**Hand-over after the customer visit**

The customer sells low-priced household goods through web shops. It wants a slim round robot vacuum cleaner under its own name, for flats with hard floors, short rugs and pets. Owners are out while it works and expect to touch it only to start it or empty it.

- **Volume and cost:** 100,000 a year, at an ex-works cost of about 42 euros without dock and adapter.
- **Size:** it must pass under furniture with a 90 mm gap, also where a rug lies beneath, and between chair legs 370 mm apart. Soft parts that bend may reach further.
- **Mass:** 3 kg at most, as people carry it with one hand.
- **Cleaning:** 2,500 Pa of suction and 25 W of rated power. It runs at least 60 minutes at full suction, and reaches dirt along skirting boards.
- **Dust:** half a litre, up to 0.25 kg. It is emptied without turning the robot over.
- **Wiping:** a dry wipe of hard floors in the same pass. What does the wiping must come off for washing.
- **Getting about:** sills of 10 mm. It must not fall down stairs. It may press on furniture with 5 N at most before it reacts, wherever the front half touches.
- **Charging:** the customer keeps its present dock and adapter. The dock has two 12 V contacts that press up from below, 84 mm apart and 42 mm behind the robot's front edge. The adapter has a 5.5 x 2.1 mm plug.
- **Surroundings:** dry rooms, 5 to 40 °C, with hair, grit and fine dust.
- **Standard:** household appliance safety to IEC 60335-2-2.

The maker is an appliance firm with its own tool room, plastics shop, electronics line and assembly hall. Its suppliers cover sheet metal, castings, machined and formed metal, powder metal, extrusions, springs, rubber, foam, textiles, printing, plating, motors and battery packs.

**Design reasoning**

**What the brief comes down to**

I plan for 2.5 kg, or 24.5 N. The hard cases are a 10 mm sill, which lifts the belly while the wheels must still grip; a glancing touch from the side; and half a litre of dust in a body that slips under a sofa.

**Design decisions**

1. **Leave room for the rug.** The body is 80 mm high and 330 mm across, so 10 mm remains under the furniture. A scanning turret about 15 mm high would make it 95 mm and cost more than the price allows. Three infrared boards look through the bumper, three look at the floor, and a gyroscope keeps the heading.

2. **Lift grit by air alone.** A 40 mm roller in its tunnel would take about 45 mm of the bin's 94 mm length, need another motor and wind up pet hair. I use a 90 x 10 mm mouth that narrows to a 66 x 9 mm throat. At an estimated 6 l/s the air rises at 6,000,000 / 594 = 10 m/s, while 1 mm grit falls at about 7. A throat 90 mm wide would give only 7.4 m/s. Two side brushes of 88 mm radius, with hubs 95 mm off the centre line, sweep from beyond the rim to within 7 mm of the middle. Their gearmotors give 0.03 N m, or 0.34 N at the tips; bristle drag is to be tested.

3. **Keep the dust near the axle.** A rear drawer could be larger. But a full bin weighs about 0.4 kg, and 90 mm behind the axle it would take 3.9 x 90 / 128 = 2.7 N off a front caster that carries only about 5 N. The bin therefore stands between the wheels and lifts out under a top lid. The lid's seam runs through the keys, so gooseneck hinges raise it clear of them. A rubber flap closes the bin's chimney when the fan stops.

4. **Let the wheels drop, not their leads.** Rigid wheels would hang when the nozzle rides on a sill. Each wheel sits on a 54 mm arm that drops 22 degrees, or 54 x sin 22 = 20 mm. A motor beside the axle would drag its lead through that stroke. On the pivot, the lead only twists. A spring of about 10 N acts 26 mm above the pivot and gives 10 x 26 / 54 = 4.8 N at the tyre. That is less than the estimated 6.6 N of body weight on each arm, so on flat floor the arm rests on its stop.

5. **Enough torque from a cheap motor.** I estimate the drag in cleaning at up to 2 N a wheel: 2 x 0.0325 = 0.065 N m. The brushed motor gives 2.3 mN m at 4,650 rpm. Through a 54.7 to 1 worm at 40% efficiency that is 0.05 N m, too little. Four spur stages at about 80% give 0.1 N m and 85 rpm, or 0.29 m/s. At the driver's current limit the wheel gets 0.3 N m. The last teeth then carry 0.3 / 0.0126 = 24 N, and a 6 mm face keeps them at about 22 MPa; 3 mm would double that. Brass, acetal and nylon alternate along the train, so unlike materials mesh. The 5 mm axle runs in two sintered bushes.

6. **Feel a touch from the side.** The bumper slides back 4 mm against two sprung paddles, each of which leaves a light beam after 1.5 mm. It also floats 2.5 mm sideways. Two feelers then climb 35-degree ramps and drive it back 2.5 x tan 35 = 1.75 mm, enough to trip the nearer paddle. Separate side switches would add parts and leads.

7. **An hour of energy.** Four 18650 cells hold 7.4 x 4.4 = 32.6 Wh, or 78 minutes at 25 W. Two cells would last 39. The pack lies ahead of the axle, where it loads the caster.

8. **Wipe without lifting the tail.** The cloth's carrier floats 1.5 mm down and 2 mm up. Its weight and two light springs press with about 2 N. It hangs on three sprung hooks and pulls off by corner tabs; hook-and-loop tape releases the cloth for washing.

**How the pieces are made**

- At this volume and price nearly every structural piece is moulded in ABS, with walls of about 2 to 2.5 mm. It takes thread-forming screws, heat stakes and chrome. Tall walls have 0.5 degrees of draft, and most faces where mould halves shut on each other lean 3.
- Acetal serves the paddles, caster fork and some gears; nylon the other moulded gears and the caster roller; blue polycarbonate the windows.
- Tyres are moulded over their hubs, and brush hubs over their bristles.
- Metal stays where wear or contact needs it: hobbed pinions, headed axles and caster stem, sintered bushes, stamped charging pads, coiled springs.
- Foam seals and soft pads are die-cut.
- Bought, among others: motors, blower, battery pack, switches, light barriers, filter pleats, lid latch, pins and screws.

**Leads**

- The main board lies over the battery, with sockets along its edges. Each lead has its own plug.
- Rear leads run between the bin's well and the wheel hoods.
- Rocker switch and jack sit in a plate on the chassis, so the shell carries no wire.

**Order of assembly**

1. Build the wheel arms, caster, blower, shell, bumper, bin and mop as groups.
2. Fit charging pads, nozzle, battery socket and floor sensors to the chassis.
3. Lay in the arms, screw down their hoods, add lift switches and springs.
4. Add brush drives, paddles, light barriers, blower, exhaust duct and port plate.
5. Fit obstacle boards and main board; plug in every lead but the battery pack's.
6. Fix the shell with six screws from below and drop in the bin.
7. Slide on the bumper and screw its strip beneath.
8. Add caster, battery, door, brushes and mop.

For service, the battery is behind two screws and each brush on one. The filter lifts out of the bin.

**Check against the brief**

- 90 mm gap: met on hard floors, 80 mm; on rugs to be tested, as the pile takes up height and hard pulling lifts the body. Chair legs: met, 333 mm over the power switch, without bristles.
- Mass: not shown yet. I plan for about 2.5 kg, or 2.75 kg with 0.25 kg of dust, which is close to the 3 kg; the pieces' weights must be added up and the first robot weighed.
- 2,500 Pa: the blower's rating; at the mouth, to be tested.
- 25 W: the motors add up to 18 + 3.6 + 2.4 = 24 W; the total with electronics is to be tested.
- 60 minutes: 78 calculated, to be tested.
- Skirting boards: the bristles reach up to 61 mm past the rim; pick-up to be tested.
- Half a litre: missed. The space ahead of the filter holds about 0.4 l brimful. Another 10 mm of height would recover it and use up the rug's room. Before release the bin must instead become about 100,000 / (131 x 46) = 17 mm longer and the blower and its duct move back by as much, with the lid latch, the mop's guide pins and rear hook, a shell screw and the noise wall behind the motor moved out of the way, and the exhaust slots moved along with the duct. With the blower at 1.5 N, that takes about (3.9 x 8.5 + 1.5 x 17) / 128 = 0.5 N off the caster's 5. The model doesn't have this change yet: it still has the shorter bin of about 0.4 l.
- 0.25 kg of dust: to be tested.
- Emptying upright: met.
- Dry wipe: to be tested. Removal for washing: met.
- 10 mm sills and stairs: to be tested.
- 5 N touch: about 1.9 x 21 / 36 x 2 = 2.2 N from the paddles as they trip; friction and side hits to be tested.
- Dock and adapter: plug and contact positions met, with pads 84 mm apart and 42 mm back and a matching jack. Whether the contacts reach up to the pads, 11.5 mm above the floor, must be measured on the customer's dock; finding the dock is to be tested.
- Hair, grit and dust at 5 to 40 °C: to be tested; felt washers at the brushes and lipped gear covers are there for it.
- IEC 60335-2-2: to be tested; fuse, finger guard and a rocker that stops every drive are there for it.
- 42 euros: not costed. No turret or roller, brushed wheel motors and moulded gears serve it.
- 100,000 a year: the processes suit it; mould output is not costed.

**Trade-offs and open points**

- Traction also swings the arms down. Above (6.6 - 4.8) x 54 / 32.5 = 3 N a wheel they leave their stops and lift the belly, by up to 20 mm at the wheels and more at the tail, which would jam the robot in a 90 mm gap. This is open: the pull on rugs must be measured, and if it passes 3 N, the springs must become weaker or the pivots lower.
- Someone treading on the robot puts about 400 N on each wheel: 400 x 10.9 / 11.9 = 366 MPa in the axle, which may bend it. Before release the axle must therefore change to a heat-treated steel that yields well above that.
- The buzzer has no grille and sounds muffled.
- The two brush sockets are poled against each other. Only short leads prevent crossed plugs: they measure under 60 mm, and the wrong socket is over 130 mm away.

design.py (build123d, millimetres) builds the pieces and their assembly, and ends with product, the parts list, where each made piece names the folder of its shop programs. Its other words: bodies: what moves as one, the first standing still; joins: how the copies of a body hold; joints: a tree, each at 0 in the pose drawn; stops: copies that meet at the end of a range; couples: gears, screws, belts and cables; followers: pushed along until they touch; rolls: how it runs on the floor; springs: their two ends; cables: drawn only; order: each copy with the way it comes from, and how far; show: about six seconds of the product at work; along: threaded on before the wire is fixed; limbs: a latch, tab or flap that bends as part of its piece; yearly: how many are made in a year; spec: the ratings, loads, sizes and flows of such a product; drives: what moves each axis; tools: tool points with their payload. Part 1 of 4:

FILE: design.py
"""Slim round robot vacuum: two sprung drive wheels, caster, two side brushes, bumper, top-loading bin and blower."""
from math import acos, asin, atan2, cos, degrees, radians, sin, sqrt, tan

from build123d import *


# Moulding and screws
WALL, THIN, RIB = 2.5, 2, 1.5
DRAFT, LOW_DRAFT, SHUT_OFF = 1, 0.5, 3                   # on walls, on tall walls, and where the mould's halves shut on each other
WALL_BLEND, THIN_BLEND, RIB_BLEND = 1.2, 1, 0.6          # inside corners: half the wall, a quarter at ribs and bosses
PILOT, CLEAR, BOSS_D = 2.1, 3, 5.4                       # 2.6 thread-forming screws
SMALL_PILOT, SMALL_CLEAR, SMALL_BOSS_D = 1.75, 2.5, 4.4  # 2.2 thread-forming screws
SIDES = (1, -1)                                          # right, left

# Body; the front is -y
HEIGHT, SHELL_R, SHOULDER_Z = 80, 163.5, 75
CREST_R, CREST_W, RIM_FOOT_Z, CREST_BLEND, SHOULDER_BLEND = 156, 2, 76, 3, 1.2
TOP_R, TOP_Z, TOP_T, TOP_GAP = 146, 78, 2.8, 1
SEAM_Y, SEAM_GAP = -59, 0.8
DECK_TOP, LEDGE_R, SKIRT_Z, SHELL_END_Y, LEDGE_END_Y = 72, 155, 64, 1.5, -9
RIDGE_X, RIDGE_LEAN, RIDGE_ANGLE = SHELL_R - 0.2, 3.1, 10  # on the rear wall's end faces: its foot, lean and flanks
NOTCH_Y, NOTCH_R, TAB_R = 142, 11, 8.5
FLOOR_Z, FLOOR_R, FLANGE_Z = 12, 148.5, 16
UNDER_TOP, DECK_Z, FLOOR_TOP, FLANGE_TOP = TOP_Z - TOP_T, DECK_TOP - WALL, FLOOR_Z + WALL, FLANGE_Z + WALL
TOWERS = [(s * x, y) for x, y in ((72, -120), (120, 72), (55, 130)) for s in SIDES]
TOWER_SEAT, TOWER_TOP = 59, 61.5
PORT_ANGLE, ROCKER_Z, JACK_Z, PORT_R = 257, 52, 32, 162.5  # rocker and jack on the left side
PORT_W, PORT_TOP, PORT_DEPTH, PORT_TONGUE, PORT_POST_TOP = 26, 63, 9, 4, 48  # their plate stands on the chassis
VENT_ANGLE, VENTS, VENT_PITCH, VENT_Z, VENT_W, VENT_H = 134, 10, 4.2, 33, 2.6, 23
SCREEN_SILL = 45.5
SCREENS = [(152.5, -11, 11, SCREEN_SILL, WALL_BLEND), (152.5, 37, 76, SKIRT_Z - 0.3, WALL_BLEND), (148, 77, 93, SKIRT_Z - 0.3, RIB_BLEND)]  # radius, from, to, top, blend

# Bumper; angles count from straight ahead toward +x
BUMPER_R, BUMPER_Z, BUMPER_SHOULDER_Z, BUMPER_LIP_R, BUMPER_END_Y = 165, 18.7, 74, 154.5, -4
TRAVEL, STRIP_Z, STRIP_R = 4, 13.5, 153.5
WINDOW_Z, WINDOW_H, FRONT_WINDOW_W, SIDE_WINDOW_W, SIDE_WINDOW_ANGLE, WINDOW_BEVEL = 52, 15, 86, 60, 70, 0.6
WINDOWS = [(0, FRONT_WINDOW_W), (SIDE_WINDOW_ANGLE, SIDE_WINDOW_W), (-SIDE_WINDOW_ANGLE, SIDE_WINDOW_W)]
BUMPER_BOSS_R, BUMPER_BOSS_TOP, BUMPER_BOSS_ANGLES, STRIP_BOSS_D, SHELF_W = 159.4, 26.7, (28, -28, 84.5, -84.5), 8.4, 24
SIDE_FLOAT, RAMP_ANGLE, FEELER_AT, FEELER_R = 2.5, 35, (153.1, -23.5), 1.2  # a side hit drives the bumper back up two ramps
PADDLE_X, PADDLE_Y, PADDLE_Z, PADDLE_H, PADDLE_L, PADDLE_NOSE_R = 34, -138, 34, 6, 36, 3
PADDLE_SPRING_X, PADDLE_SPRING_D, PADDLE_SPRING_WIRE, PADDLE_SPRING_L, PADDLE_PAD = 21, 5, 0.4, 13, 1.8
BEAM_Y, BEAM_Z = -106, 29  # screw and foot of the bumper's light barriers
FLAG_X = (-2.2, 0.8)  # the flag clears the beam after 1.5 of the nose's travel

# Keys and lid
BEZEL_W, BEZEL_L, BEZEL_RING_R, BEZEL_TOP = 19, 117, 23.5, 79.5
KEY_R, KEY_W, KEY_L, KEY_GAP, KEY_TOP = 21, 14, 112, 0.3, 79.3
KEY_X, KEY_BAR_Y, KEY_BAR_W, KEY_ARM_Z, KEY_ARM_T, KEY_STEM_Z = 40, -103, 8, 73.7, 1.2, 65.1
KEY_TRAVEL = 1  # the keys are free for 1.4
KEY_XS = (0, KEY_X, -KEY_X)
KEY_BAR_PINS = [(s * 22, KEY_BAR_Y) for s in SIDES]
STAKES = [(0, SEAM_Y + 22.4), (57.4, SEAM_Y), (-57.4, SEAM_Y)]
HINGE_X, HINGE_Y, HINGE_W, HINGE_R, TRUNNION_D, LID_OPEN = 80, -71, 26, 18, 5.4, 98.5
HINGE_FOOT, HINGE_NECK, TRUNNION_END = (14.5, 30), 4.2, HINGE_W / 2 + 5
PANEL_SCREWS = [*KEY_BAR_PINS, *[(s * HINGE_X + t * (HINGE_W / 2 + 4), HINGE_Y + 6.5) for s in SIDES for t in SIDES], (0, -135)]
PANEL_FOOT_Z = DECK_TOP - 0.6
LID_PRESS, LATCH_Y, LATCH_BODY, LATCH_POP = 0.53, 135, (10, 7, 24), 10  # pressed so many degrees at its dish, the lid springs up
LATCH_PLATE, LATCH_PLATE_Z, LATCH_SINK = (12, 10, 1), UNDER_TOP - 0.4, 2  # the plunger can sink so far

# Wheel drive, 54.7 to 1
MODULE, SHIFT, BACKLASH = 0.6, 0.3, 0.1
PINION_TEETH, CLUSTER_TEETH, OUTPUT_TEETH = 12, 30, 42
PINION_BORE, SHAFT_KNURL_D = 2, 2.04
GEAR_FACE, OUTPUT_FACE, PINION_L, GEAR_LEVEL, FIRST_LEVEL, ROOT_R = 3, 6, 4.4, 3.4, 2.7, 0.18  # the output's teeth bear 22 MPa at the peak torque
RECESS_R, RECESS_DEPTH = (3, 6.4), 1.2  # the cluster gears are gated in this recess, clear of their thrust faces
CLUSTER_H = GEAR_LEVEL + OUTPUT_FACE + 0.3
STAGE = MODULE * (PINION_TEETH + CLUSTER_TEETH) / 2
ARM_L = 3 * STAGE + MODULE * (PINION_TEETH + OUTPUT_TEETH) / 2
GEAR_PINS = [(STAGE * (k + 1), FIRST_LEVEL + GEAR_LEVEL * k) for k in range(3)]  # along the arm, level
WHEEL_R, WHEEL_W, RIM_R, TREADS, TRACK, AXLE_Y = 32.5, 18, 28.5, 24, 234, 18
PIVOT_Y, DROP = AXLE_Y - ARM_L, 22
CASE_X, CASE_R, CASE_H, SLEEVE_D, JOURNAL_D = 82, 16, 20, 28.8, 9
CASE_SCREWS = [(u, s * 12.8) for u in (12, 40) for s in SIDES]
MOTOR_D, MOTOR_L, MOTOR_HOLES = 24.4, 31, [(0, s * 8.5) for s in SIDES]  # 370-size motor, M3 at 17
AXLE_D, BUSH_D, BUSH_L, BUSH_STEP, INNER_BUSH_Z, OUTER_BUSH_Z = 5, 10, 5, 0.6, 2.6, 19.1
HUB_START, HUB_END, AXLE_END, AXLE_FLAT, AXLE_GROOVE_D = 25.6, 38, 40.5, 1.75, 4
FLAT_START = HUB_START + 2
WHEEL_MID = TRACK / 2 - CASE_X
FIN_W, FIN_T, SPRING_R = 8, 3, 26
WELL_OUTLINE = [(81.4, -54), (107, -54), (107, -20), (128.5, -20), (128.5, 52), (104.5, 52), (104.5, 36), (81.4, 36)]
HOOD_SCREWS, HOOD_ROOF, GUARD_ROOF = [(95, -60), (93, 42), (118, -26)], 49.5, 66.5
EAR_W, GUSSET_TOPS = 10.6, (HOOD_ROOF, HOOD_ROOF, 46)
TRENCH_X, TRENCH_Z = 76.6, 44  # the leads' way between bin well and hood
HOOK_Y, HOOK_T, FIN_EYE_R, LUG_AT, LUG_D, LUG_L = 28, 4, 1.5, (-1.5, 22.3), 3.6, 6
LIFT_SWITCH_X, LIFT_SWITCH_Y, LIFT_SWITCH_T = 95, -22.7, 5.8
LEVER_ROOT, LEVER_L, LEVER_FREE, LEVER_SWING = (5.5, -3.75), 12.8, 18, 16
SPRING_X, SPRING_Z, WHEEL_SPRING_D, WHEEL_SPRING_WIRE = CASE_X + FIN_T / 2, WHEEL_R + SPRING_R, 7.5, 0.8
SPRING_ENDS = PIVOT_Y + FIN_EYE_R, HOOK_Y + HOOK_T  # its loops bear in the fin's eye and behind the hood's hook
WHEEL_SPRING_L = SPRING_ENDS[1] - SPRING_ENDS[0]
LIFT_HOLES = [(s * 3.25, 1.5) for s in SIDES]

# Caster
CASTER_Y, ROLLER_R, ROLLER_W = -115, 9, 11.4
ROLLER_PLAY, GATE_WELL_W, GATE_WELL_DEPTH = 0.5, 2.2, 0.7  # at each cheek; the gate's scar lies in a well, below the hub's end
TRAIL, FORK_R, FORK_TOP, FORK_HUB_Z, FORK_SKIRT_Z, SKID_Z = 5, 17, 22.5, 30, 12.2, 4
STEM_D, STEM_GROOVE_D, STEM_GROOVE, STEM_END, FINGER_Z, FINGER_SLOT = 4, 3.2, (43.4, 44.6), 46.5, 37, 1

# Side brushes
BRUSH_X, BRUSH_Y, BRUSH_R, BRUSH_ARMS, BRUSH_POSE = 95, -100, 88, 4, {1: 250, -1: 222}
TUFT_ROOT_R, TUFT_ROOT_Z, TUFT_TIP_Z, TUFT_T = 14, 9, 1.1, 2.2  # tufts as they lie on the floor, straight in plan
BRUSH_ARM_R, BRUSH_Z, BRUSH_NECK_Z, BRUSH_SEAT_Z, BRUSH_HEX = 19, 5.2, 17, 9.5, 5
BRUSH_DRIVE_Z, BRUSH_MOTOR_U, BRUSH_LUGS, BRUSH_LUG_Z, BRUSH_DRIVE_TURN = 19, 22, [(11, 18), (11, -18)], 4, 55

# Air path
# The blower draws about 6 l/s, which rise through throat and chimney at 9 to 10 m/s; 1 mm grit falls at 7
BIN_X, BIN_FRONT, BIN_REAR, BIN_Z, BIN_TOP, BIN_R = 67.5, -15, 79, 16.5, 64.6, 8
BIN_WELL, GUIDE_TOP, BIN_KEY_X = (-71.5, 71.5, BIN_FRONT - 2, BIN_REAR + 2), 40, 25
COVER_Z, COVER_LAP, COVER_RIM_Z, COVER_SEAL_T = 66, 0.7, 63.2, 2
KNUCKLE_X, KNUCKLE_Y, KNUCKLE_R, KNUCKLE_W, KNUCKLE_HEEL, PIN_D, PIN_L = 48, 83, 2.9, 7.4, 8, 2.5, 18
COVER_OPEN, KNUCKLE_POCKET_Z, KNUCKLE_RIB = 120.4, 59, (40, 3.6)
CATCH_Y, CATCH_W, CATCH_DEPTH, TONGUE_W, TONGUE_Z, TONGUE_BAY_Y = -16.6, 8, 0.8, 30, 36, -21
SLOT_Y, SLOT_L, SLOT_W, MOUTH_L, CHIMNEY_TOP = 6, 66, 9, 90, 48
NOZZLE_SCREWS, NOZZLE_FRONT, NOZZLE_Z, LIP_Y, LIP_L = [(s * 60, SLOT_Y) for s in SIDES], -20, 4.8, 17, 90
FLAP_T, FLAP_FRONT, FLAP_ROOT, FLAP_REAR, FLAP_OPEN, FLAP_PEGS = 0.5, -11.8, -4.5, 13.5, 45, [(x, -7) for x in (-24, 0, 24)]
FILTER_Y, FILTER_T, FILTER_W, FILTER_H, PLEAT_T, FILTER_KEY = 61.8, 13, 116, 44.5, 9, (4, 3)
HANDLE_Y, HANDLE_Z, HANDLE_R, HANDLE_W, HANDLE_T, HANDLE_LUG_X = 30, 70.4, 42, 8.5, 4.4, 46.5
FAN_Y, FAN_Z, PORT_D, FAN_SEAL_D, FAN_SEAL_T = 80.8, 41, 30, 42, 3
SCROLL_Y, SCROLL_W, FAN_LUGS, FAN_LUG_Z, FAN_PAD_SEAT_Z = 88, 20, [(s * 22, 118) for s in SIDES], 24, 22
BAFFLE = 36, 142, 56  # inner half width, rear, top
DUCT_X, DUCT_TOP, DUCT_R, DUCT_FLARE, DUCT_SCREWS = 30, 47, 160.6, (72, 35), [(62, 115), (95, 81)]  # it flares from that x, at that angle

# Battery, boards and sensors
BATTERY_Y, BATTERY_L, BATTERY_W, BAY_ROOF = -69, 70, 37, 52.6
DOOR_Y, DOOR_L, DOOR_W, DOOR_T, DOOR_SCREW_X, DOOR_WELL = -59, 106, 66, 2.2, 45.5, 2.4
DOOR_SCREWS, DOOR_BOSS_D, DOOR_BOSS_TOP = [(s * DOOR_SCREW_X, BATTERY_Y) for s in SIDES], 9.4, 25
PLUG_Y, PLUG_ROOF, PLUG_MOUTH, PLUG_BODY = -40, 36, 28, (9.9, 5.3, 17)  # Micro-Fit 3.0 panel socket beside the pack
PLUG_ROOM = (-24, 24, -56, -30)  # a finger's width on each side of the plug's latch, and room for the pack's lead
BOARD_T, BOARD_Y, BOARD_Z, BOARD_L, BOARD_W = 1.6, -82, 58.5, 116, 72
SOCKETS = {  # mouths on the main board's edges: x, y and the way they face, from -y counterclockwise
    **{name: (x, BOARD_W / 2, 180) for name, x in (("left lift", -50), ("left wheel", -38.5), ("jack", -27), ("rocker", -16), ("battery", 11.7),
                                                   ("blower", 25.3), ("right wheel", 38.5), ("right lift", 50))},
    **{f"{hand} {name}": (s * BOARD_L / 2, y, 90 * s % 360) for s, hand in ((1, "right"), (-1, "left")) for name, y in (("floor", 3.4), ("obstacle", -10.6), ("brush", -29.3))},
    **{name: (x, -BOARD_W / 2, 0) for name, x in (("left barrier", -34), ("pads", -25.2), ("front floor", -15.4), ("front obstacle", 18), ("right barrier", 34))},
}
BOARD_TOWERS, BOARD_BOSSES = [(s * 50, -104) for s in SIDES], [(s * 24, -64) for s in SIDES]
BUZZER_AT = (39.5, -10.5)
EYE_R, EYE_Z, EYE_L, EYE_W, EYE_HOLES = 143, 47.5, 50, 20, [(s * 21, 5) for s in SIDES]
CLIFF_Z, CLIFF_L, CLIFF_W, CLIFF_LEAD_X, CLIFF_HOLES = 22, 34, 10, -7.5, [(s * 14, 0) for s in SIDES]
CUP_L, CUP_W, CUP_T, CUP_DEPTH, CUP_CORNER, CUP_BLEND = 22, 9.4, 1.2, 9.6, 0.9, 0.6
CLIFF_PAIR, SHIELD_L = (-2.3, 2.6), 10.9
SHIELD_X = sum(CLIFF_PAIR) / 2
CLIFFS = [(0, -140.6, 0), (138, 0, 90), (-138, 0, 270)]  # x, y, turn
PAD_X, PAD_Y, PAD_L, PAD_W, PAD_T, PAD_TAB_W, PAD_LAP = 42, -123, 24, 16, 0.5, 4, 2.2
PAD_TABS, BLADE_W, BLADE_H = [(0, -1), (7.5, 1), (-7.5, 1)], 2.8, 10.5  # x and side; the blade takes a 2.8 x 0.5 push-on terminal

# Mop
MOP_FRONT, MOP_R, MOP_Z, MOP_NOSE_Z, MOP_DROP, MOP_RISE = 62, 140, 4, 1.2, 1.5, 2  # the cloth fills the height under the carrier
MOP_HOOKS = [(85, 72, 0), (-85, 72, 180), (0, 135, 90)]  # x, y, the way the barb faces
MOP_HOOK_W, MOP_HOOK_FACE, MOP_CATCH_Z, MOP_TAB_ANGLE, MOP_TAB_R, MOP_TAB_W = 9, -0.18, 24, 125, 157, 22  # width and face at a hook's root
MOP_SPRINGS, MOP_SPRING_D, MOP_SPRING_WIRE, MOP_SPRING_L = [(s * 50, 94) for s in SIDES], 6.8, 0.4, FLOOR_Z - MOP_Z - WALL
MOP_PIN_D, MOP_PIN_TOP = 4, 16.5  # guide pins inside the springs
MOP_TAPES, TAPE, TAPE_SEAT = [(53, 77.5), (-53, 77.5), (0, 112.5)], (104, 25, 2), 0.6


def around(radius, angle):
    """The point at that radius, so many degrees from straight ahead."""
    return radius * sin(radians(angle)), -radius * cos(radians(angle))


def facing(angle, z):
    """An upright plane through the body's axis whose normal points outward at that angle."""
    return Plane(origin=(0, 0, z), x_dir=(*around(1, angle + 90), 0), z_dir=(*around(1, angle), 0))


def lean(height, draft=LOW_DRAFT):
    return abs(height) * tan(radians(draft))


def spots(place, points):
    """Points of a piece, in the plan of the body."""
    return [tuple((place * Pos(*p)).position)[:2] for p in points]


def handed(points, side):
    return [(side * x, y) for x, y in points]


def both(points):
    return [p for side in SIDES for p in handed(points, side)]


def arm_plane(side):
    """Origin on the motor's face, x rearward along the arm, z outboard."""
    return Plane(origin=(side * CASE_X, PIVOT_Y, WHEEL_R), x_dir=(0, 1, 0), z_dir=(side, 0, 0))


def bumper_inside(z):
    return BUMPER_R - WALL - lean(z - BUMPER_Z)


VENT_PLANE, VENT_U = facing(PORT_ANGLE - 90, VENT_Z), SHELL_R * sin(radians(VENT_ANGLE - PORT_ANGLE + 90))
BUMPER_BOSSES = [around(BUMPER_BOSS_R, a) for a in BUMPER_BOSS_ANGLES]
BRUSH_DRIVES = {s: Location((s * BRUSH_X, BRUSH_Y, BRUSH_DRIVE_Z), 90 + s * BRUSH_DRIVE_TURN) for s in SIDES}
BRUSH_SCREWS = [p for place in BRUSH_DRIVES.values() for p in spots(place, BRUSH_LUGS)]
EYE_PLACES = [Location((*around(EYE_R, a), EYE_Z), a) for a, _ in WINDOWS]
EYE_SCREWS = [p for place in EYE_PLACES for p in spots(place, EYE_HOLES)]
CLIFF_PLACES = [Location((x, y, CLIFF_Z), turn) for x, y, turn in CLIFFS]
CLIFF_SCREWS = [p for place in CLIFF_PLACES for p in spots(place, CLIFF_HOLES)]
PADDLE_NOSE_Y = -sqrt((bumper_inside(PADDLE_Z + PADDLE_H / 2) - PADDLE_NOSE_R) ** 2 - (PADDLE_X + PADDLE_L) ** 2) - PADDLE_Y
SPRING_SEAT_Y = PADDLE_Y + PADDLE_PAD + PADDLE_SPRING_L


# Features that the mouldings share; each works on the piece that is being built
def prism(face, height, draft, root, tip):
    """A drafted body on that face, rounded at its tip. At its root it blends into a sole, which lies in the wall that carries it."""
    with BuildPart(mode=Mode.PRIVATE) as body:
        extrude(face, height, dir=(0, 0, 1), taper=draft)
        if tip:
            fillet(body.edges().group_by(Axis.Z)[-1], tip)
        if root:
            extrude(Face(face.outer_wire().offset_2d(root + 0.1, Kind.INTERSECTION)), 0.2, dir=(0, 0, -1))
            fillet(body.faces().filter_by(Plane.XY).sort_by(Axis.Z)[1].inner_wires()[0].edges(), root)
    return body.part


def drafted(sketch, z0, z1, draft=DRAFT, mode=Mode.ADD, on=Plane.XY, root=0, tip=0):
    """Extrudes a sketch from z0 up or down to z1; it narrows by its draft. root and tip are its blends at z0 and z1."""
    bodies = [prism(face, abs(z1 - z0), draft, root, tip) for face in sketch.faces()]
    add([on * Pos(Z=z0) * (body if z1 > z0 else body.mirror(Plane.XY)) for body in bodies], mode=mode)


def blocks(boxes, z0, z1, r=0, draft=DRAFT, mode=Mode.ADD, on=Plane.XY, root=0, tip=0):
    """Drafted walls, ribs or pockets, each given as x0, x1, y0, y1 at z0."""
    plans = []
    for x0, x1, y0, y1 in boxes:
        with BuildSketch(mode=Mode.PRIVATE) as plan:
            with Locations(((x0 + x1) / 2, (y0 + y1) / 2)):
                RectangleRounded(abs(x1 - x0), abs(y1 - y0), r) if r else Rectangle(abs(x1 - x0), abs(y1 - y0))
        plans.append(plan.sketch.face())
    drafted(Sketch(plans), z0, z1, draft, mode, on, root, tip)


def box_at(x, y, length, width):
    return x - length / 2, x + length / 2, y - width / 2, y + width / 2


def grown(box, by):
    x0, x1, y0, y1 = box
    return x0 - by, x1 + by, y0 - by, y1 + by


def turned(profile, at=((0, 0),), mode=Mode.ADD, on=Plane.XY):
    """Revolves a profile of (radius, z) about an upright axis at each point; a third number blends that corner."""
    with BuildSketch(Plane.XZ, mode=Mode.PRIVATE) as section:
        Polygon(*[corner[:2] for corner in profile], align=None)
        for r, z, blend in (corner for corner in profile if len(corner) == 3 and corner[2]):
            fillet(section.vertices().sort_by_distance((r, z, 0))[0], blend)
    body = revolve(section.sketch, Axis.Z, mode=Mode.PRIVATE)
    add([on * Pos(*p) * body for p in at], mode=mode)


def posts(at, z0, z1, d, draft=LOW_DRAFT, mode=Mode.ADD, on=Plane.XY, root=0, tip=0):
    """Round bosses from their root z0 to their free end z1, where they are d across. root and tip are their blends."""
    r, sole = d / 2 + lean(z1 - z0, draft), z0 - 0.2 if z1 > z0 else z0 + 0.2
    foot = [(0, sole), (r + root + 0.1, sole), (r + root + 0.1, z0)] if root else [(0, z0)]
    turned([*foot, (r, z0, root), (d / 2, z1, tip), (0, z1)], at, mode, on)


def holes(at, mouth, bottom, d, lead=0, on=Plane.XY):
    """Straight holes with a lead-in at the mouth."""
    inward = lead if bottom > mouth else -lead
    entry = [(d / 2 + lead, mouth), (d / 2, mouth + inward)] if lead else [(d / 2, mouth)]
    turned([(0, mouth), *entry, (d / 2, bottom), (0, bottom)], at, Mode.SUBTRACT, on)


def screw_bosses(at, z0, z1, depth, small=False):
    posts(at, z0, z1, SMALL_BOSS_D if small else BOSS_D)
    holes(at, z1, z1 - depth if z1 > z0 else z1 + depth, SMALL_PILOT if small else PILOT, 0.3)


def stakes(at, root, seat, r, staked):
    """Pegs as moulded, or with the heads that heat staking forms on the seat."""
    head_r, head_h = r + 0.7, 0.9 if seat > root else -0.9
    top = seat + head_h * (1 if staked else (head_r / r) ** 2)
    turned([(0, root), (r, root), *([(r, seat), (head_r, seat), (head_r, top)] if staked else [(r, top)]), (0, top)], at)


def across(outline, x0, x1, mode=Mode.ADD):
    """A side outline of (y, z), extruded straight from x0 to x1."""
    with BuildSketch(Plane.YZ.offset(x0), mode=Mode.PRIVATE) as side_view:
        Polygon(*outline, align=None)
    extrude(side_view.sketch, x1 - x0, dir=(1, 0, 0), mode=mode)


def outline_of(points, grow=0, r=1):
    with BuildSketch(mode=Mode.PRIVATE) as plan:
        Polygon(*points, align=None)
        if grow:
            offset(amount=grow, kind=Kind.INTERSECTION)
        fillet(plan.vertices(), r)
    return plan.sketch


def slot_of(length, width, x=0, y=0):
    with BuildSketch(mode=Mode.PRIVATE) as plan:
        with Locations((x, y)):
            SlotOverall(length, width)
    return plan.sketch


# Chassis
def battery_bay(grow, mode, root=0):
    seat = FLOOR_Z + DOOR_T + grow
    room = lean(BAY_ROOF + grow - seat) * 2 + 2 * grow
    blocks([box_at(0, DOOR_Y, DOOR_L + 0.6 + 2 * grow, DOOR_W + 0.6 + 2 * grow)], FLOOR_Z, seat, 5 + grow, DRAFT, mode)
    blocks([box_at(0, BATTERY_Y, BATTERY_L + 1.2 + room, BATTERY_W + 0.8 + room)], seat, BAY_ROOF + grow, 2 + grow, LOW_DRAFT, mode, root=root, tip=WALL_BLEND + grow)
    blocks([grown(PLUG_ROOM, grow)], seat, PLUG_ROOF + grow, 2 + grow, LOW_DRAFT, mode, root=root, tip=WALL_BLEND + grow)
    posts(DOOR_SCREWS, FLOOR_Z, FLOOR_Z + DOOR_WELL + THIN + grow, DOOR_BOSS_D + 0.6 + 2 * grow, DRAFT, mode)


def caster_well(grow, mode, root=0):
    posts([(0, CASTER_Y)], FLOOR_Z + grow, FORK_HUB_Z + 0.1 + grow, 2 * (FORK_R + 0.7 + grow), DRAFT, mode, root=root, tip=WALL_BLEND + grow)


def finger_slots(mode):
    """The cross that parts the socket's fingers; its blades lean, as they shut on the pin that forms the bore."""
    top = STEM_GROOVE[1] + 0.4
    width = FINGER_SLOT + 2 * lean(top - FINGER_Z, SHUT_OFF)
    blocks([box_at(0, CASTER_Y, 10, width), box_at(0, CASTER_Y, width, 10)], top, FINGER_Z, 0, SHUT_OFF, mode)


def caster_socket():
    """A bearing for the stem, ending in four fingers that click into its groove and let go at a pull of about 25 N."""
    bore, barb, (low, high) = STEM_D / 2 + 0.05, STEM_GROOVE_D / 2 + 0.05, STEM_GROOVE
    turned([(0, FORK_HUB_Z + 1), (4.1, FORK_HUB_Z + 1), (4, FINGER_Z - 1), (3.5, FINGER_Z), (3.3, high + 0.4), (0, high + 0.4)], [(0, CASTER_Y)])
    turned([(0, FORK_HUB_Z), (bore + 0.4, FORK_HUB_Z), (bore, FORK_HUB_Z + 0.5), (bore, low), (barb, low + 0.6), (barb, high - 0.3), (bore + 0.3, high + 0.4), (0, high + 0.4)],
           [(0, CASTER_Y)], Mode.SUBTRACT)
    finger_slots(Mode.SUBTRACT)


def mop_sleeves(grow, mode):
    """Blind, so that no exhaust blows through them."""
    posts(MOP_SPRINGS, FLOOR_Z, MOP_PIN_TOP + MOP_RISE + 0.5 + grow, MOP_PIN_D + 0.3 + 2 * grow, LOW_DRAFT, mode)


def towers(grow, mode, root=0):
    foot = FLOOR_TOP if root else FLOOR_Z
    posts(TOWERS, foot, TOWER_SEAT + grow * 1.75, 7 + 2 * grow, LOW_DRAFT, mode, root=root)
    posts(BOARD_TOWERS, foot, BOARD_Z - 11 + grow, 4 + 2 * grow, LOW_DRAFT, mode, root=root)


def bin_well(grow, z0, z1, draft, mode=Mode.ADD, **blends):
    """The bin's room, with a bay for its cover's latch."""
    blocks([grown(BIN_WELL, grow)], z0, z1, BIN_R + 1 + grow, draft, mode, **blends)
    blocks([grown((-TONGUE_W / 2 - 2, TONGUE_W / 2 + 2, TONGUE_BAY_Y, 0), grow)], z0, z1, 1.8 + grow, draft, mode, **blends)


def knuckle_pockets(mode):
    """Room for the hinges of the bin's cover."""
    blocks([(s * (KNUCKLE_X - PIN_L / 2 - 1.5), s * (KNUCKLE_X + PIN_L / 2 + 1.5), BIN_REAR, KNUCKLE_Y + KNUCKLE_HEEL + 1) for s in SIDES],
           DECK_TOP, KNUCKLE_POCKET_Z, 1.8, SHUT_OFF, mode, tip=THIN_BLEND)


def bumper_notch(side):
    """Room for a side boss of the strip. Its front is a V, in which the strip's feeler centres the bumper."""
    x, slope = FEELER_AT[0], tan(radians(RAMP_ANGLE))
    apex, inner = FEELER_AT[1] - FEELER_R / cos(radians(RAMP_ANGLE)), FEELER_R + SIDE_FLOAT + 0.1
    rear = BUMPER_BOSSES[2][1] + STRIP_BOSS_D / 2 + TRAVEL + 0.05
    return handed([(x, apex), (BUMPER_R, apex + (BUMPER_R - x) * slope), (BUMPER_R, rear), (x - inner, rear), (x - inner, apex + inner * slope)], side)[::side]


def make_chassis():
    with BuildPart() as chassis:
        step_r = FLOOR_R - WALL
        turned([(0, FLOOR_Z), (FLOOR_R - 1.5, FLOOR_Z), (FLOOR_R, FLOOR_Z + 1.5), (FLOOR_R, FLANGE_Z), (SHELL_R, FLANGE_Z),
                (SHELL_R, FLANGE_TOP), (step_r, FLANGE_TOP), (step_r - 0.2, FLOOR_TOP), (0, FLOOR_TOP)])
        # The front flange leaves room for the bumper's travel and side float; its notches guide and stop the strip's bosses
        with BuildSketch(Plane.XY.offset(FLANGE_Z)):
            with Locations((0, SHELL_END_Y)):
                Rectangle(3 * SHELL_R, 2 * SHELL_R, align=(Align.CENTER, Align.MAX))
            with BuildSketch(mode=Mode.SUBTRACT):
                for side, mode in zip(SIDES, (Mode.ADD, Mode.INTERSECT)):
                    with Locations((side * SIDE_FLOAT, TRAVEL)):
                        Circle(bumper_inside(BUMPER_Z) - 0.3, mode=mode)
            with Locations([(x, y + TRAVEL / 2) for x, y in BUMPER_BOSSES[:2]]):
                RectangleRounded(STRIP_BOSS_D + 2 * SIDE_FLOAT + 0.6, STRIP_BOSS_D + TRAVEL + 0.6, STRIP_BOSS_D / 2)
            for side in SIDES:
                Polygon(*bumper_notch(side), align=None)
        extrude(amount=WALL, mode=Mode.SUBTRACT)
        # Lips that centre the shell, and the dust screen behind the bumper, lowered at the obstacle boards
        lip_r = SHELL_R - WALL - 0.2
        with BuildSketch(Plane.XZ, mode=Mode.PRIVATE) as lip:
            Polygon((lip_r - 2, FLANGE_TOP), (lip_r, FLANGE_TOP), (lip_r, FLANGE_TOP + 1.5), (lip_r - 0.8, FLANGE_TOP + 2.5), (lip_r - 2, FLANGE_TOP + 2.5), align=None)
        for start, arc in ((3, 25), (56, 102)):
            revolve(Rot(Z=start) * lip.sketch, Axis.Z, arc)
        for screen_r, start, end, top, root in SCREENS:
            with BuildSketch(Plane.XZ, mode=Mode.PRIVATE) as screen:
                with Locations((screen_r, FLANGE_TOP)):
                    Trapezoid(WALL, top - FLANGE_TOP, 90 - 0.6, align=(Align.CENTER, Align.MIN))
                    Rectangle(WALL + 2 * root + 0.2, 0.2, align=(Align.CENTER, Align.MAX))
                fillet(screen.vertices().group_by(Axis.Y)[1].sort_by(Axis.X)[1:3], root)
            for first in {start, -end}:
                revolve(Rot(Z=first - 90) * screen.sketch, Axis.Z, end - start)
        for place in EYE_PLACES[1:]:
            blocks([box_at(0, 0, EYE_L + 6, 30)], SKIRT_Z - EYE_Z, SCREEN_SILL - EYE_Z, 0, DRAFT, Mode.SUBTRACT, Plane(place))
        # Grooved posts, between which the port plate stands
        on, groove = Plane(Location((*around(PORT_R, PORT_ANGLE), 0), PORT_ANGLE)), PORT_DEPTH - THIN / 2
        inner, outer = PORT_W / 2 + 0.9, PORT_W / 2 + PORT_TONGUE + 1
        blocks([(s * inner, s * (outer + THIN), groove - 3.2, groove + 3.2) for s in SIDES], FLANGE_TOP, PORT_POST_TOP, 0, LOW_DRAFT, on=on)
        blocks([box_at(0, groove, 2 * outer, THIN + 0.8)], PORT_POST_TOP, FLANGE_TOP, 0, LOW_DRAFT, Mode.SUBTRACT, on)

        # Battery bay, caster well, screw towers and the mop's guides, all cored from below
        mop_sleeves(RIB, Mode.ADD)
        mop_sleeves(0, Mode.SUBTRACT)
        battery_bay(WALL, Mode.ADD, WALL_BLEND)
        caster_well(WALL, Mode.ADD, WALL_BLEND)
        towers(THIN, Mode.ADD, THIN_BLEND)
        screw_bosses(DOOR_SCREWS, FLOOR_TOP, DOOR_BOSS_TOP, 0.5)
        battery_bay(0, Mode.SUBTRACT)
        caster_well(0, Mode.SUBTRACT)
        towers(0, Mode.SUBTRACT)
        caster_socket()
        holes(DOOR_SCREWS, FLOOR_Z + DOOR_WELL + THIN, DOOR_BOSS_TOP, PILOT, 0.3)
        holes(TOWERS, TOWER_SEAT, TOWER_TOP, CLEAR)
        holes(TOWERS, TOWER_TOP + 1, TOWER_TOP, BOSS_D + 0.4, 0.4)
        blocks([box_at(0, PLUG_Y, PLUG_BODY[1] + 0.2, PLUG_BODY[0] + 0.2)], PLUG_ROOF, PLUG_ROOF + WALL, 0, 0, Mode.SUBTRACT)

        # Bin well, open to the blower at the rear
        x0, x1, y0, y1 = BIN_WELL
        bin_well(WALL, FLOOR_TOP, DECK_Z, LOW_DRAFT, root=WALL_BLEND)
        bin_well(0, DECK_Z, FLOOR_TOP, LOW_DRAFT, Mode.SUBTRACT, tip=WALL_BLEND)
        knuckle_pockets(Mode.SUBTRACT)
        blocks([box_at(0, y1 + 1, FAN_SEAL_D + 3, 6)], DECK_Z, FAN_Z - FAN_SEAL_D / 2 - 0.5, 0, DRAFT, Mode.SUBTRACT)
        with BuildPart():  # guide ribs, whose tops slope back into the wall
            gap, lead_in = lean(BIN_TOP - FLOOR_TOP) - 0.25, 16
            blocks([(s * (BIN_X - gap), s * (x1 + 1), y, y + THIN) for s in SIDES for y in (22, 62)], FLOOR_TOP, GUIDE_TOP + lead_in, 0, LOW_DRAFT)
            blocks([(s * 42, s * (42 + THIN), y0 - 1, BIN_FRONT + gap + 0.15) for s in SIDES], FLOOR_TOP, GUIDE_TOP + lead_in, 0, LOW_DRAFT)
            blocks([grown(BIN_WELL, 0.2)], GUIDE_TOP + lead_in, GUIDE_TOP - 4, 0, 15, Mode.SUBTRACT)
        # Two keys stand in the recess of the bin's front; a reversed bin stays on them, 23 too high for the lid
        blocks([(s * BIN_KEY_X, s * (BIN_KEY_X + THIN), y0 - 1, SLOT_Y - 13) for s in SIDES], FLOOR_TOP, GUIDE_TOP, 0, LOW_DRAFT)
        blocks([box_at(s * 45, 50, RIB, 46) for s in SIDES] + [box_at(s * 60, -5, RIB, 8) for s in SIDES], FLOOR_TOP, BIN_Z)
        blocks([box_at(0, SLOT_Y, SLOT_L + 4.4, SLOT_W + 4.4)], FLOOR_Z, FLOOR_TOP, 5.2, 0, Mode.SUBTRACT)
        holes(NOZZLE_SCREWS, FLOOR_Z, FLOOR_TOP, SMALL_CLEAR)

        # Wheel wells, with the lower halves of the arms' bearings; the leads run over their ties to the bin well
        blocks([(s * (x1 + 1), s * (WELL_OUTLINE[0][0] - 1), y, y + RIB + 0.3) for s in SIDES for y in (-8, 12, 32)], FLOOR_TOP, WHEEL_R, 0, LOW_DRAFT)
        for side in SIDES:
            drafted(outline_of(handed(WELL_OUTLINE, side)[::side], THIN + 0.2, 1.5), FLOOR_TOP, WHEEL_R, LOW_DRAFT, root=WALL_BLEND)
            drafted(outline_of(handed(WELL_OUTLINE, side)[::side]), WHEEL_R, FLOOR_Z, LOW_DRAFT, Mode.SUBTRACT)
            arm_seats(side)
        blocks([box_at(x, y + (3.2 if y < 0 else -3.2), BOSS_D - 0.6, 4) for x, y in both(HOOD_SCREWS)], FLOOR_TOP, WHEEL_R, 0, LOW_DRAFT)
        screw_bosses(both(HOOD_SCREWS), FLOOR_TOP, WHEEL_R + 1, 8)

        # Seats of the brush drives, blower and exhaust duct
        holes(both([(BRUSH_X, BRUSH_Y)]), FLOOR_Z, FLOOR_TOP, 12)
        screw_bosses(BRUSH_SCREWS, FLOOR_TOP, BRUSH_DRIVE_Z + BRUSH_LUG_Z, 8)
        blocks([box_at(x, y, *size) for x, y in FAN_LUGS for size in ((11, THIN), (THIN, 11))], FLOOR_TOP, FAN_PAD_SEAT_Z)
        screw_bosses(FAN_LUGS, FLOOR_TOP, FAN_LUG_Z + WALL, 8, small=True)  # the screws seat on these spigots, not on the rubber
        screw_bosses(DUCT_SCREWS, FLOOR_TOP, FLANGE_TOP + 1, 5.5, small=True)
        with BuildPart():  # sills under the duct's walls
            drafted(duct_plan(THIN), FLOOR_TOP, FLANGE_TOP, LOW_DRAFT)
            drafted(duct_plan(0), FLANGE_TOP, FLOOR_TOP, LOW_DRAFT, Mode.SUBTRACT)
            blocks([(0, DUCT_X + 4, SCROLL_Y - 0.3, SCROLL_Y + SCROLL_W + 0.3)], FLOOR_TOP, FLANGE_TOP, 0, 0, Mode.SUBTRACT)
            posts([(0, 0)], FLOOR_TOP, FLANGE_TOP, 2 * step_r + 3, 0, Mode.INTERSECT)

        # Boards, sensors and bumper paddles
        screw_bosses(BOARD_TOWERS, BOARD_Z - 11 + THIN, BOARD_Z, 6.5, small=True)
        screw_bosses(BOARD_BOSSES, BAY_ROOF + WALL, BOARD_Z, 5.4, small=True)
        posts([(0, SEAM_Y - 7)], BAY_ROOF + WALL, BOARD_Z, 3)
        screw_bosses(EYE_SCREWS, FLOOR_TOP, EYE_Z, 6.5, small=True)
        screw_bosses(CLIFF_SCREWS, FLOOR_TOP, CLIFF_Z - CUP_T, 6.3, small=True)
        for place in CLIFF_PLACES:
            blocks([box_at(0, 0, CUP_L + 0.2, CUP_W + 0.2)], FLOOR_Z - CLIFF_Z, FLOOR_TOP + WALL_BLEND - CLIFF_Z, 1.6, 0, Mode.SUBTRACT, Plane(place))
        pivots, hub_z = both([(PADDLE_X, PADDLE_Y)]), PADDLE_Z - PADDLE_H / 2
        posts(pivots, FLOOR_TOP, hub_z, 5.4)
        screw_bosses(pivots, hub_z, hub_z + PADDLE_H + 0.2, 7.2, small=True)
        screw_bosses(both([(PADDLE_X, BEAM_Y)]), FLOOR_TOP, BEAM_Z, 6, small=True)
        for x, y in both([(PADDLE_X, BEAM_Y - 5)]):  # forks that keep the barriers square
            blocks([box_at(x + s * 4.05, y, RIB, 6) for s in SIDES], FLOOR_TOP, BEAM_Z + THIN, 0, LOW_DRAFT)
            blocks([box_at(x, y, 8, RIB)], FLOOR_TOP, BEAM_Z, 0, LOW_DRAFT)
        seat_x, seat_top = PADDLE_X + PADDLE_SPRING_X, PADDLE_Z + 4
        blocks([box_at(s * seat_x, SPRING_SEAT_Y - 1, 9.4, 6.4) for s in SIDES], FLOOR_TOP, seat_top, 0.8, LOW_DRAFT)
        blocks([box_at(s * seat_x, SPRING_SEAT_Y - 4, PADDLE_SPRING_D + 0.8, 8) for s in SIDES], seat_top, FLOOR_TOP, 0, LOW_DRAFT, Mode.SUBTRACT)
        blocks([box_at(s * seat_x, SPRING_SEAT_Y - 1.5, RIB, 4) for s in SIDES], FLOOR_TOP, PADDLE_Z - PADDLE_SPRING_D / 2, 0, LOW_DRAFT)

        # Slots for the charging pads' tabs and the mop's hooks; floor ribs
        tabs = [(u, t * (PAD_W / 2 + 0.8), PAD_TAB_W) for u, t in PAD_TABS] + [(0, PAD_W / 2 + 0.8, BLADE_W)]
        blocks([box_at(s * PAD_X + u, PAD_Y + v, width + 0.4, 1.6) for s in SIDES for u, v, width in tabs], FLOOR_Z, FLOOR_TOP, 0, 0, Mode.SUBTRACT)
        for x, y, turn in MOP_HOOKS:  # each hook slides on a wall and catches on its top
            on, half = Plane(Location((x, y, 0), turn)), MOP_HOOK_W / 2 + 0.7
            blocks([(0.15, 0.15 + THIN, -half - 1, half + 1)], FLOOR_TOP, MOP_CATCH_Z, 0, LOW_DRAFT, on=on)
            blocks([(-3.4, 0.15, -half, half)], FLOOR_Z, FLOOR_TOP, 0, 0, Mode.SUBTRACT, on)
        deep = [(-67, -65.2, y1 - 1, 131), (-108, -37, 99, 100.8), *[box_at(s * 103.5, 60, 62, 1.8) for s in SIDES], *[box_at(s * 22.5, -23.5, 1.8, 10) for s in SIDES]]
        blocks(deep, FLOOR_TOP, WHEEL_R, 0, LOW_DRAFT, root=RIB_BLEND)
        blocks([*[box_at(s * 50.5, -33, 50, RIB) for s in SIDES], *[box_at(s * 63, -70, RIB, 74) for s in SIDES], *[box_at(s * 124, -56, 26, RIB) for s in SIDES]], FLOOR_TOP, FLANGE_TOP)
        x, y, top = BAFFLE  # walls that keep the blower's noise in
        with BuildSketch(mode=Mode.PRIVATE) as baffle:
            Polygon((-x - WALL, y1 + 1.5), (-x, y1 + 1.5), (-x, y - WALL), (x, y - WALL), (x, SCROLL_Y + SCROLL_W + 4), (x + WALL, SCROLL_Y + SCROLL_W + 4),
                    (x + WALL, y), (-x - WALL, y), align=None)
            fillet(baffle.vertices().group_by(Axis.Y)[-2], THIN)
            fillet(baffle.vertices().group_by(Axis.Y)[-1], THIN + WALL)
        drafted(baffle.sketch, FLOOR_TOP, top, LOW_DRAFT, root=WALL_BLEND)
    return chassis.part


def arm_seats(side):
    """The arm's two bearings, split between chassis and hood."""
    holes([(0, 0)], -4, 1, SLEEVE_D + 0.3, on=arm_plane(side))
    holes([(0, 0)], CASE_H + 3, CASE_H + 9, JOURNAL_D + 0.3, on=arm_plane(side))


def make_battery_door():
    with BuildPart() as door:
        with BuildSketch():
            with Locations((0, DOOR_Y)):
                RectangleRounded(DOOR_L, DOOR_W, 4.7)
        extrude(amount=DOOR_T)
        chamfer(door.edges().group_by(Axis.Z)[0], 0.4)
        blocks([box_at(0, BATTERY_Y + s * (BATTERY_W / 2 - 0.6), 50, RIB) for s in SIDES], DOOR_T, DOOR_T + 2.5)  # cradle for the pack
        # The screws' heads lie sunk, clear of carpets and thresholds
        posts(DOOR_SCREWS, DOOR_T, DOOR_WELL + THIN, DOOR_BOSS_D, DRAFT)
        holes(DOOR_SCREWS, 0, DOOR_WELL, 5.6)
        holes(DOOR_SCREWS, 0, DOOR_WELL + THIN, CLEAR)
    return door.part


def pad_tab(height=None):
    """Section of a tab: upright to that height, or bent over the chassis floor."""
    r = PAD_T
    with BuildSketch(Plane.YZ, mode=Mode.PRIVATE) as tab:
        with BuildLine():
            up = CenterArc((PAD_W / 2, r), r + PAD_T / 2, -90, 90)
            leg = Line(up @ 1, up @ 1 + (0, height - r if height else WALL - 2 * r))
            if not height:
                over = JernArc(leg @ 1, (0, 1), r + PAD_T / 2, 90)
                Line(over @ 1, over @ 1 - (PAD_LAP, 0))
        trace(line_width=PAD_T)
    return tab.sketch


PAD_TAB_H = WALL - PAD_T + radians(90) * 1.5 * PAD_T + PAD_LAP  # before it is bent over


def make_charging_pad(bent=True):
    """Three tabs pass through the floor and are bent over inside; the blade stays upright."""
    with BuildPart() as pad:
        with BuildSketch():
            RectangleRounded(PAD_L, PAD_W, 2)
        extrude(amount=-PAD_T)
        tab = pad_tab(None if bent else PAD_TAB_H)
        for x, side in PAD_TABS:
            extrude(Location((x, 0, 0), 90 - 90 * side) * tab, PAD_TAB_W / 2, both=True)
        extrude(pad_tab(BLADE_H), BLADE_W / 2, both=True)
    return pad.part


def make_sensor_cup():
    with BuildPart() as cup:
        with BuildSketch():
            RectangleRounded(CLIFF_L - 1, CUP_W, 1.5)
        extrude(amount=-CUP_T)
        blocks([box_at(0, 0, CUP_L, CUP_W)], -CUP_T, -CUP_DEPTH, CUP_CORNER + CUP_T, tip=CUP_BLEND + CUP_T)
        blocks([box_at(0, 0, CUP_L - 2 * CUP_T, CUP_W - 2 * CUP_T)], 0, CUP_T - CUP_DEPTH, CUP_CORNER, DRAFT, Mode.SUBTRACT, tip=CUP_BLEND)
        blocks([box_at(SHIELD_X + s * (SHIELD_L / 2 + 0.7), 0, CUP_T + 0.1, CUP_W - CUP_T) for s in SIDES], CUP_T - CUP_DEPTH, CUP_T - CUP_DEPTH + 2.5)
        holes(CLIFF_HOLES, 0, -CUP_T, SMALL_CLEAR)
    return cup.part

def make_light_shield():
    """Two black tunnels down to the window, so that the sensor sees the floor and not the window's reflection."""
    with BuildPart() as shield:
        blocks([box_at(SHIELD_X, 0, SHIELD_L, 6.5)], -0.1, CUP_T - CUP_DEPTH, 1, LOW_DRAFT, tip=CUP_BLEND - 0.1)
        blocks([box_at(x, 0, 4, 4.4) for x in CLIFF_PAIR], -0.1, CUP_T - CUP_DEPTH, 0.3, LOW_DRAFT, Mode.SUBTRACT)
    return shield.part


# Shell, top and keys
def shell_room(wall):
    """Profile of what lies inside the shell's rear rim, with a wall of that thickness."""
    foot_r = TOP_R + TOP_GAP + wall
    return [(0, FLANGE_TOP - 1), (SHELL_R - wall, FLANGE_TOP - 1), (SHELL_R - 0.55 - wall, SHOULDER_Z - wall / 2, THIN), (CREST_R - wall * 0.35, HEIGHT - wall),
            (CREST_R - CREST_W + wall / 4, HEIGHT - wall), (foot_r, RIM_FOOT_Z - wall * 0.6, WALL_BLEND), (foot_r - 0.1, DECK_TOP - wall), (0, DECK_TOP - wall)]


def ahead_of_rim():
    """Side outline of all that lies ahead of the rear rim's ends."""
    return [(-200, 0), (SHELL_END_Y, 0), (SHELL_END_Y, SKIRT_Z), (SHELL_END_Y + lean(30, DRAFT), SKIRT_Z + 30), (-200, SKIRT_Z + 30)]


def ridge_x(z):
    return RIDGE_X - (z - FLANGE_TOP) * tan(radians(RIDGE_LEAN))


def end_ridges():
    """A low ridge slants across each end face of the rear wall and carries the mould's parting; its two flanks give both halves their draft."""
    for side in SIDES:
        for out, top in ((4, HEIGHT + 1), (-3, SKIRT_Z)):
            flank = [(RIDGE_X, SHELL_END_Y), (RIDGE_X + out, SHELL_END_Y), (RIDGE_X + out, SHELL_END_Y + lean(out, RIDGE_ANGLE))]
            with BuildSketch(Plane.XY.offset(FLANGE_TOP), mode=Mode.PRIVATE) as wedge:
                Polygon(*handed(flank, side), align=None)
            way = Vector(side * (ridge_x(top) - RIDGE_X), 0, top - FLANGE_TOP)
            extrude(wedge.sketch, way.length, dir=way, mode=Mode.SUBTRACT)


def ledge_gaps(grow, mode, top=DECK_TOP, root=0):
    """The ledge ends short of the rear rim, in a sunk gap on each side."""
    gaps = [grown((TOP_R + 0.5, LEDGE_R + 3, LEDGE_END_Y, SHELL_END_Y - 0.3), grow)]
    blocks([(s * x0, s * x1, y0, y1) for x0, x1, y0, y1 in gaps for s in SIDES], top, SKIRT_Z + THIN - grow, 0, DRAFT, mode, root=root)


def port_outline(grow, foot=FLANGE_TOP, r=0.8):
    half = PORT_W / 2 + grow
    return outline_of([(-half - lean(PORT_TOP - foot), foot), (half + lean(PORT_TOP - foot), foot), (half, PORT_TOP + grow), (-half, PORT_TOP + grow)], r=r)


def port_slot(mode):
    """The shell drops over the port plate and keeps it down."""
    drafted(port_outline(0.1, FLANGE_TOP - 2), PORT_R - 5, PORT_R + 3, 0, mode, facing(PORT_ANGLE, 0))


def make_port_plate():
    """It has the rocker's 19.2 x 13 cut-out and the jack's M8 hole, and is wired on the bench."""
    with BuildPart() as plate:
        drafted(port_outline(0), -PORT_DEPTH, 0)
        half = PORT_W / 2 + PORT_TONGUE + 0.5
        blocks([(-half, half, FLANGE_TOP, PORT_POST_TOP)], -PORT_DEPTH, THIN - PORT_DEPTH, 0.8, 0)
        fillet(plate.edges(Select.NEW).group_by(Axis.Z)[-1], RIB_BLEND)
        drafted(port_outline(-THIN + 0.2, FLANGE_TOP + THIN, THIN_BLEND + 0.3), -PORT_DEPTH, -THIN, DRAFT, Mode.SUBTRACT, tip=THIN_BLEND)
        blocks([box_at(0, ROCKER_Z, 19.2, 13)], 0, -THIN, 0, 0, Mode.SUBTRACT)
        holes([(0, JACK_Z)], 0, -THIN, 8.2)
    return plate.part


def vent_slots(mode):
    """Louvres that turn the exhaust rearward."""
    for k in range(VENTS):
        u = VENT_U + (k - (VENTS - 1) / 2) * VENT_PITCH
        face = sqrt(SHELL_R ** 2 - u * u)
        blocks([box_at(u, 0, VENT_W, VENT_H)], face + 2, face - 6, 1, LOW_DRAFT, mode, VENT_PLANE)


def make_shell():
    with BuildPart() as shell:
        foot_r = TOP_R + TOP_GAP
        turned([(0, FLANGE_TOP), (SHELL_R, FLANGE_TOP), (SHELL_R - 0.55, SHOULDER_Z, SHOULDER_BLEND), (CREST_R, HEIGHT, CREST_BLEND), (CREST_R - CREST_W, HEIGHT, CREST_BLEND),
                (foot_r, RIM_FOOT_Z), (foot_r - 0.1, DECK_TOP), (0, DECK_TOP)])
        across(ahead_of_rim(), -200, 200, Mode.SUBTRACT)
        turned([(0, SKIRT_Z), (LEDGE_R + 0.15, SKIRT_Z), (LEDGE_R, DECK_TOP - 0.5), (LEDGE_R - 0.5, DECK_TOP), (0, DECK_TOP)])
        with BuildPart(mode=Mode.SUBTRACT) as room:
            turned(shell_room(WALL))
            across([(-200, SKIRT_Z), (SHELL_END_Y + WALL + 0.3, SKIRT_Z), (SHELL_END_Y + WALL + 0.6, HEIGHT), (-200, HEIGHT)], -200, 200, Mode.SUBTRACT)
            corners = room.edges(Select.NEW).filter_by_position(Axis.Z, SKIRT_Z + 1, HEIGHT).sort_by(Axis.X)
            fillet([corners[0], corners[-1]], WALL_BLEND)
            posts([(0, 0)], SKIRT_Z, DECK_Z, 2 * (LEDGE_R - WALL), DRAFT, tip=WALL_BLEND)
            posts([(0, NOTCH_Y)], HEIGHT, DECK_Z, 2 * (NOTCH_R + THIN), DRAFT, Mode.SUBTRACT)
            ledge_gaps(THIN, Mode.SUBTRACT, DECK_Z, THIN_BLEND)
        ledge_gaps(0, Mode.SUBTRACT)
        end_ridges()
        posts([(0, NOTCH_Y)], HEIGHT, DECK_TOP, 2 * NOTCH_R, DRAFT, Mode.SUBTRACT)  # finger notch
        # Ribs and screw bosses under the deck
        pockets = [(s * (KNUCKLE_X - PIN_L / 2 - 3.3), s * (KNUCKLE_X + PIN_L / 2 + 3.3), BIN_WELL[3] + WALL + 0.1, KNUCKLE_Y + KNUCKLE_HEEL + 3) for s in SIDES]
        blocks(pockets, DECK_Z, KNUCKLE_POCKET_Z - THIN, root=THIN_BLEND)
        for grow, mode in ((WALL + RIB, Mode.ADD), (WALL - 0.2, Mode.SUBTRACT)):  # lip round the bin well
            bin_well(grow, DECK_Z, DECK_Z - 2.8, 0, mode)
        ribs = [box_at(s * 30, 114.5, RIB, 60) for s in SIDES] + [(s * 75, s * end, y, y + RIB) for s in SIDES for y, end in ((-31, 150), (61, 134))]
        blocks([*ribs, box_at(0, -126, 120, RIB)], DECK_Z, DECK_Z - 2.5)
        blocks([box_at(s * TRENCH_X, y, 3.8, RIB + 0.3) for s in SIDES for y in (2, 36)], DECK_Z, HOOD_ROOF, 0, LOW_DRAFT)  # keep the leads down, away from the springs
        screw_bosses(TOWERS, DECK_Z, TOWER_TOP, 7.5)
        bin_well(0, DECK_Z, DECK_TOP, 0, Mode.SUBTRACT)
        knuckle_pockets(Mode.SUBTRACT)
        # Lower halves of the lid's hinge seats
        blocks([box_at(s * HINGE_X, HINGE_Y, 2 * TRUNNION_END + 5, 8.4) for s in SIDES], DECK_Z, DECK_Z - 2.5, 2)
        blocks([(s * HINGE_X - HINGE_W / 2 - 0.3, s * HINGE_X + HINGE_W / 2 + 0.3, HINGE_Y - 5, HINGE_Y + HINGE_R + 1) for s in SIDES], DECK_TOP, DECK_Z - 2.5, 0, DRAFT, Mode.SUBTRACT)
        hinge_seats()
        blocks([box_at(0, LATCH_Y, LATCH_BODY[0] + 0.2, LATCH_BODY[1] + 0.2)], DECK_TOP, DECK_Z, 0, 0, Mode.SUBTRACT)
        holes([(x, SEAM_Y) for x in KEY_XS], DECK_TOP, DECK_Z, 5)
        holes(STAKES, DECK_TOP, DECK_Z, 2.2, 0.3)
        holes([(BUZZER_AT[0], BUZZER_AT[1] + BOARD_Y)], DECK_TOP, DECK_Z, 8)
        holes(PANEL_SCREWS, DECK_TOP, DECK_Z, SMALL_CLEAR)
        holes(PANEL_SCREWS, DECK_TOP, PANEL_FOOT_Z, SMALL_BOSS_D + 0.3)
        port_slot(Mode.SUBTRACT)
        vent_slots(Mode.SUBTRACT)
    return shell.part


def hinge_seats():
    for side in SIDES:
        holes([(HINGE_Y, DECK_TOP)], side * HINGE_X - TRUNNION_END - 0.3, side * HINGE_X + TRUNNION_END + 0.3, TRUNNION_D + 0.3, on=Plane.YZ)


def key_group(grow):
    """Outline of the bezel, grown or shrunk all round."""
    with BuildSketch(mode=Mode.PRIVATE) as plan:
        with Locations((0, SEAM_Y)):
            Circle(BEZEL_RING_R + grow)
            SlotOverall(BEZEL_L + 2 * grow, BEZEL_W + 2 * grow)
        fillet([v for v in plan.vertices() if abs(v.X) < BEZEL_RING_R + grow], 0.6)
    return plan.sketch


def top_disc():
    """The disc from which lid and front panel are cut: a plate with a low skirt."""
    turned([(0, TOP_Z), (TOP_R - 0.6, TOP_Z), (TOP_R - 0.1, TOP_Z - 0.5), (TOP_R, DECK_TOP), (TOP_R - 1.8, DECK_TOP), (TOP_R - 2, UNDER_TOP), (0, UNDER_TOP)])


def make_front_panel():
    with BuildPart() as panel:
        top_disc()
        edge = SEAM_Y - SEAM_GAP / 2
        across([(edge, TOP_Z), (edge, UNDER_TOP), (edge - 0.2, DECK_TOP), (200, DECK_TOP), (200, TOP_Z)], -200, 200, Mode.SUBTRACT)
        drafted(key_group(0.25), UNDER_TOP, TOP_Z, 0, Mode.SUBTRACT)
        blocks([box_at(s * HINGE_X + t * (TRUNNION_END - 2.5), HINGE_Y - 1, RIB + 0.3, 13) for s in SIDES for t in SIDES], UNDER_TOP, DECK_TOP)  # hinge caps
        blocks([box_at(0, -118, 150, RIB)] + [box_at(s * 106, -78, RIB, 30) for s in SIDES], UNDER_TOP, DECK_TOP)
        blocks([box_at(0, KEY_BAR_Y + t * 3.1, 90, 1.2) for t in SIDES], UNDER_TOP, KEY_ARM_Z + KEY_ARM_T)  # clamp the key frame
        hinge_seats()
        screw_bosses(PANEL_SCREWS, UNDER_TOP, PANEL_FOOT_Z, 5.3, small=True)
    return panel.part


def lid_clearance(z):
    """Side outline of what comes down to z, or lower, when the lid is pressed."""
    return [(HINGE_Y, z), (200, z + lean(200 - HINGE_Y, LID_PRESS)), (200, 0), (HINGE_Y, 0)]


def make_lid():
    with BuildPart() as lid:
        top_disc()
        edge = SEAM_Y + SEAM_GAP / 2
        across([(edge, TOP_Z), (edge, TOP_Z - 1.2), (edge + 1.8, DECK_TOP), (-200, DECK_TOP), (-200, TOP_Z)], -200, 200, Mode.SUBTRACT)
        drafted(key_group(0.9), UNDER_TOP, TOP_Z, 0, Mode.SUBTRACT)
        # Dished tab: a finger presses here, and then lifts the risen edge
        posts([(0, NOTCH_Y)], UNDER_TOP, TOP_Z, 2 * TAB_R, 0)
        with Locations((0, TOP_R + 0.5, TOP_Z + 27)):
            Sphere(28, rotation=(90, 0, 90), mode=Mode.SUBTRACT)
        # Stiffening ribs, hold-downs for the bin, pockets for the hinge arms and the latch's plate
        (start, end), half = (HINGE_Y + u for u in HINGE_FOOT), HINGE_W / 2 + 0.1
        ribs = [box_at(s * 116, 12, RIB, 120) for s in SIDES] + [box_at(0, y, length, RIB) for y, length in ((-28, 250), (94, 200), (114, 140))]
        ribs += [(x - RIB / 2, x + RIB / 2, start + 2, 100) for x in (s * HINGE_X + t * (half + RIB / 2) for s in SIDES for t in SIDES)]
        ribs += [rib for s in SIDES for rib in (box_at(s * HINGE_X, end + 0.1 + RIB / 2, HINGE_W + 2, RIB), (s * HINGE_X - RIB / 2, s * HINGE_X + RIB / 2, end + 1, 100))]
        blocks(ribs, UNDER_TOP, UNDER_TOP - 2.8)
        across(lid_clearance(DECK_TOP), -200, 200, Mode.SUBTRACT)
        blocks([box_at(s * 56, 4, RIB, 24) for s in SIDES], UNDER_TOP, COVER_Z + THIN)
        across(lid_clearance(COVER_Z + THIN), -200, 200, Mode.SUBTRACT)
        blocks([box_at(0, LATCH_Y, LATCH_PLATE[0] + 0.3, LATCH_PLATE[1] + 0.3)], UNDER_TOP, LATCH_PLATE_Z + LATCH_PLATE[2], 0, 0, Mode.SUBTRACT)
    return lid.part
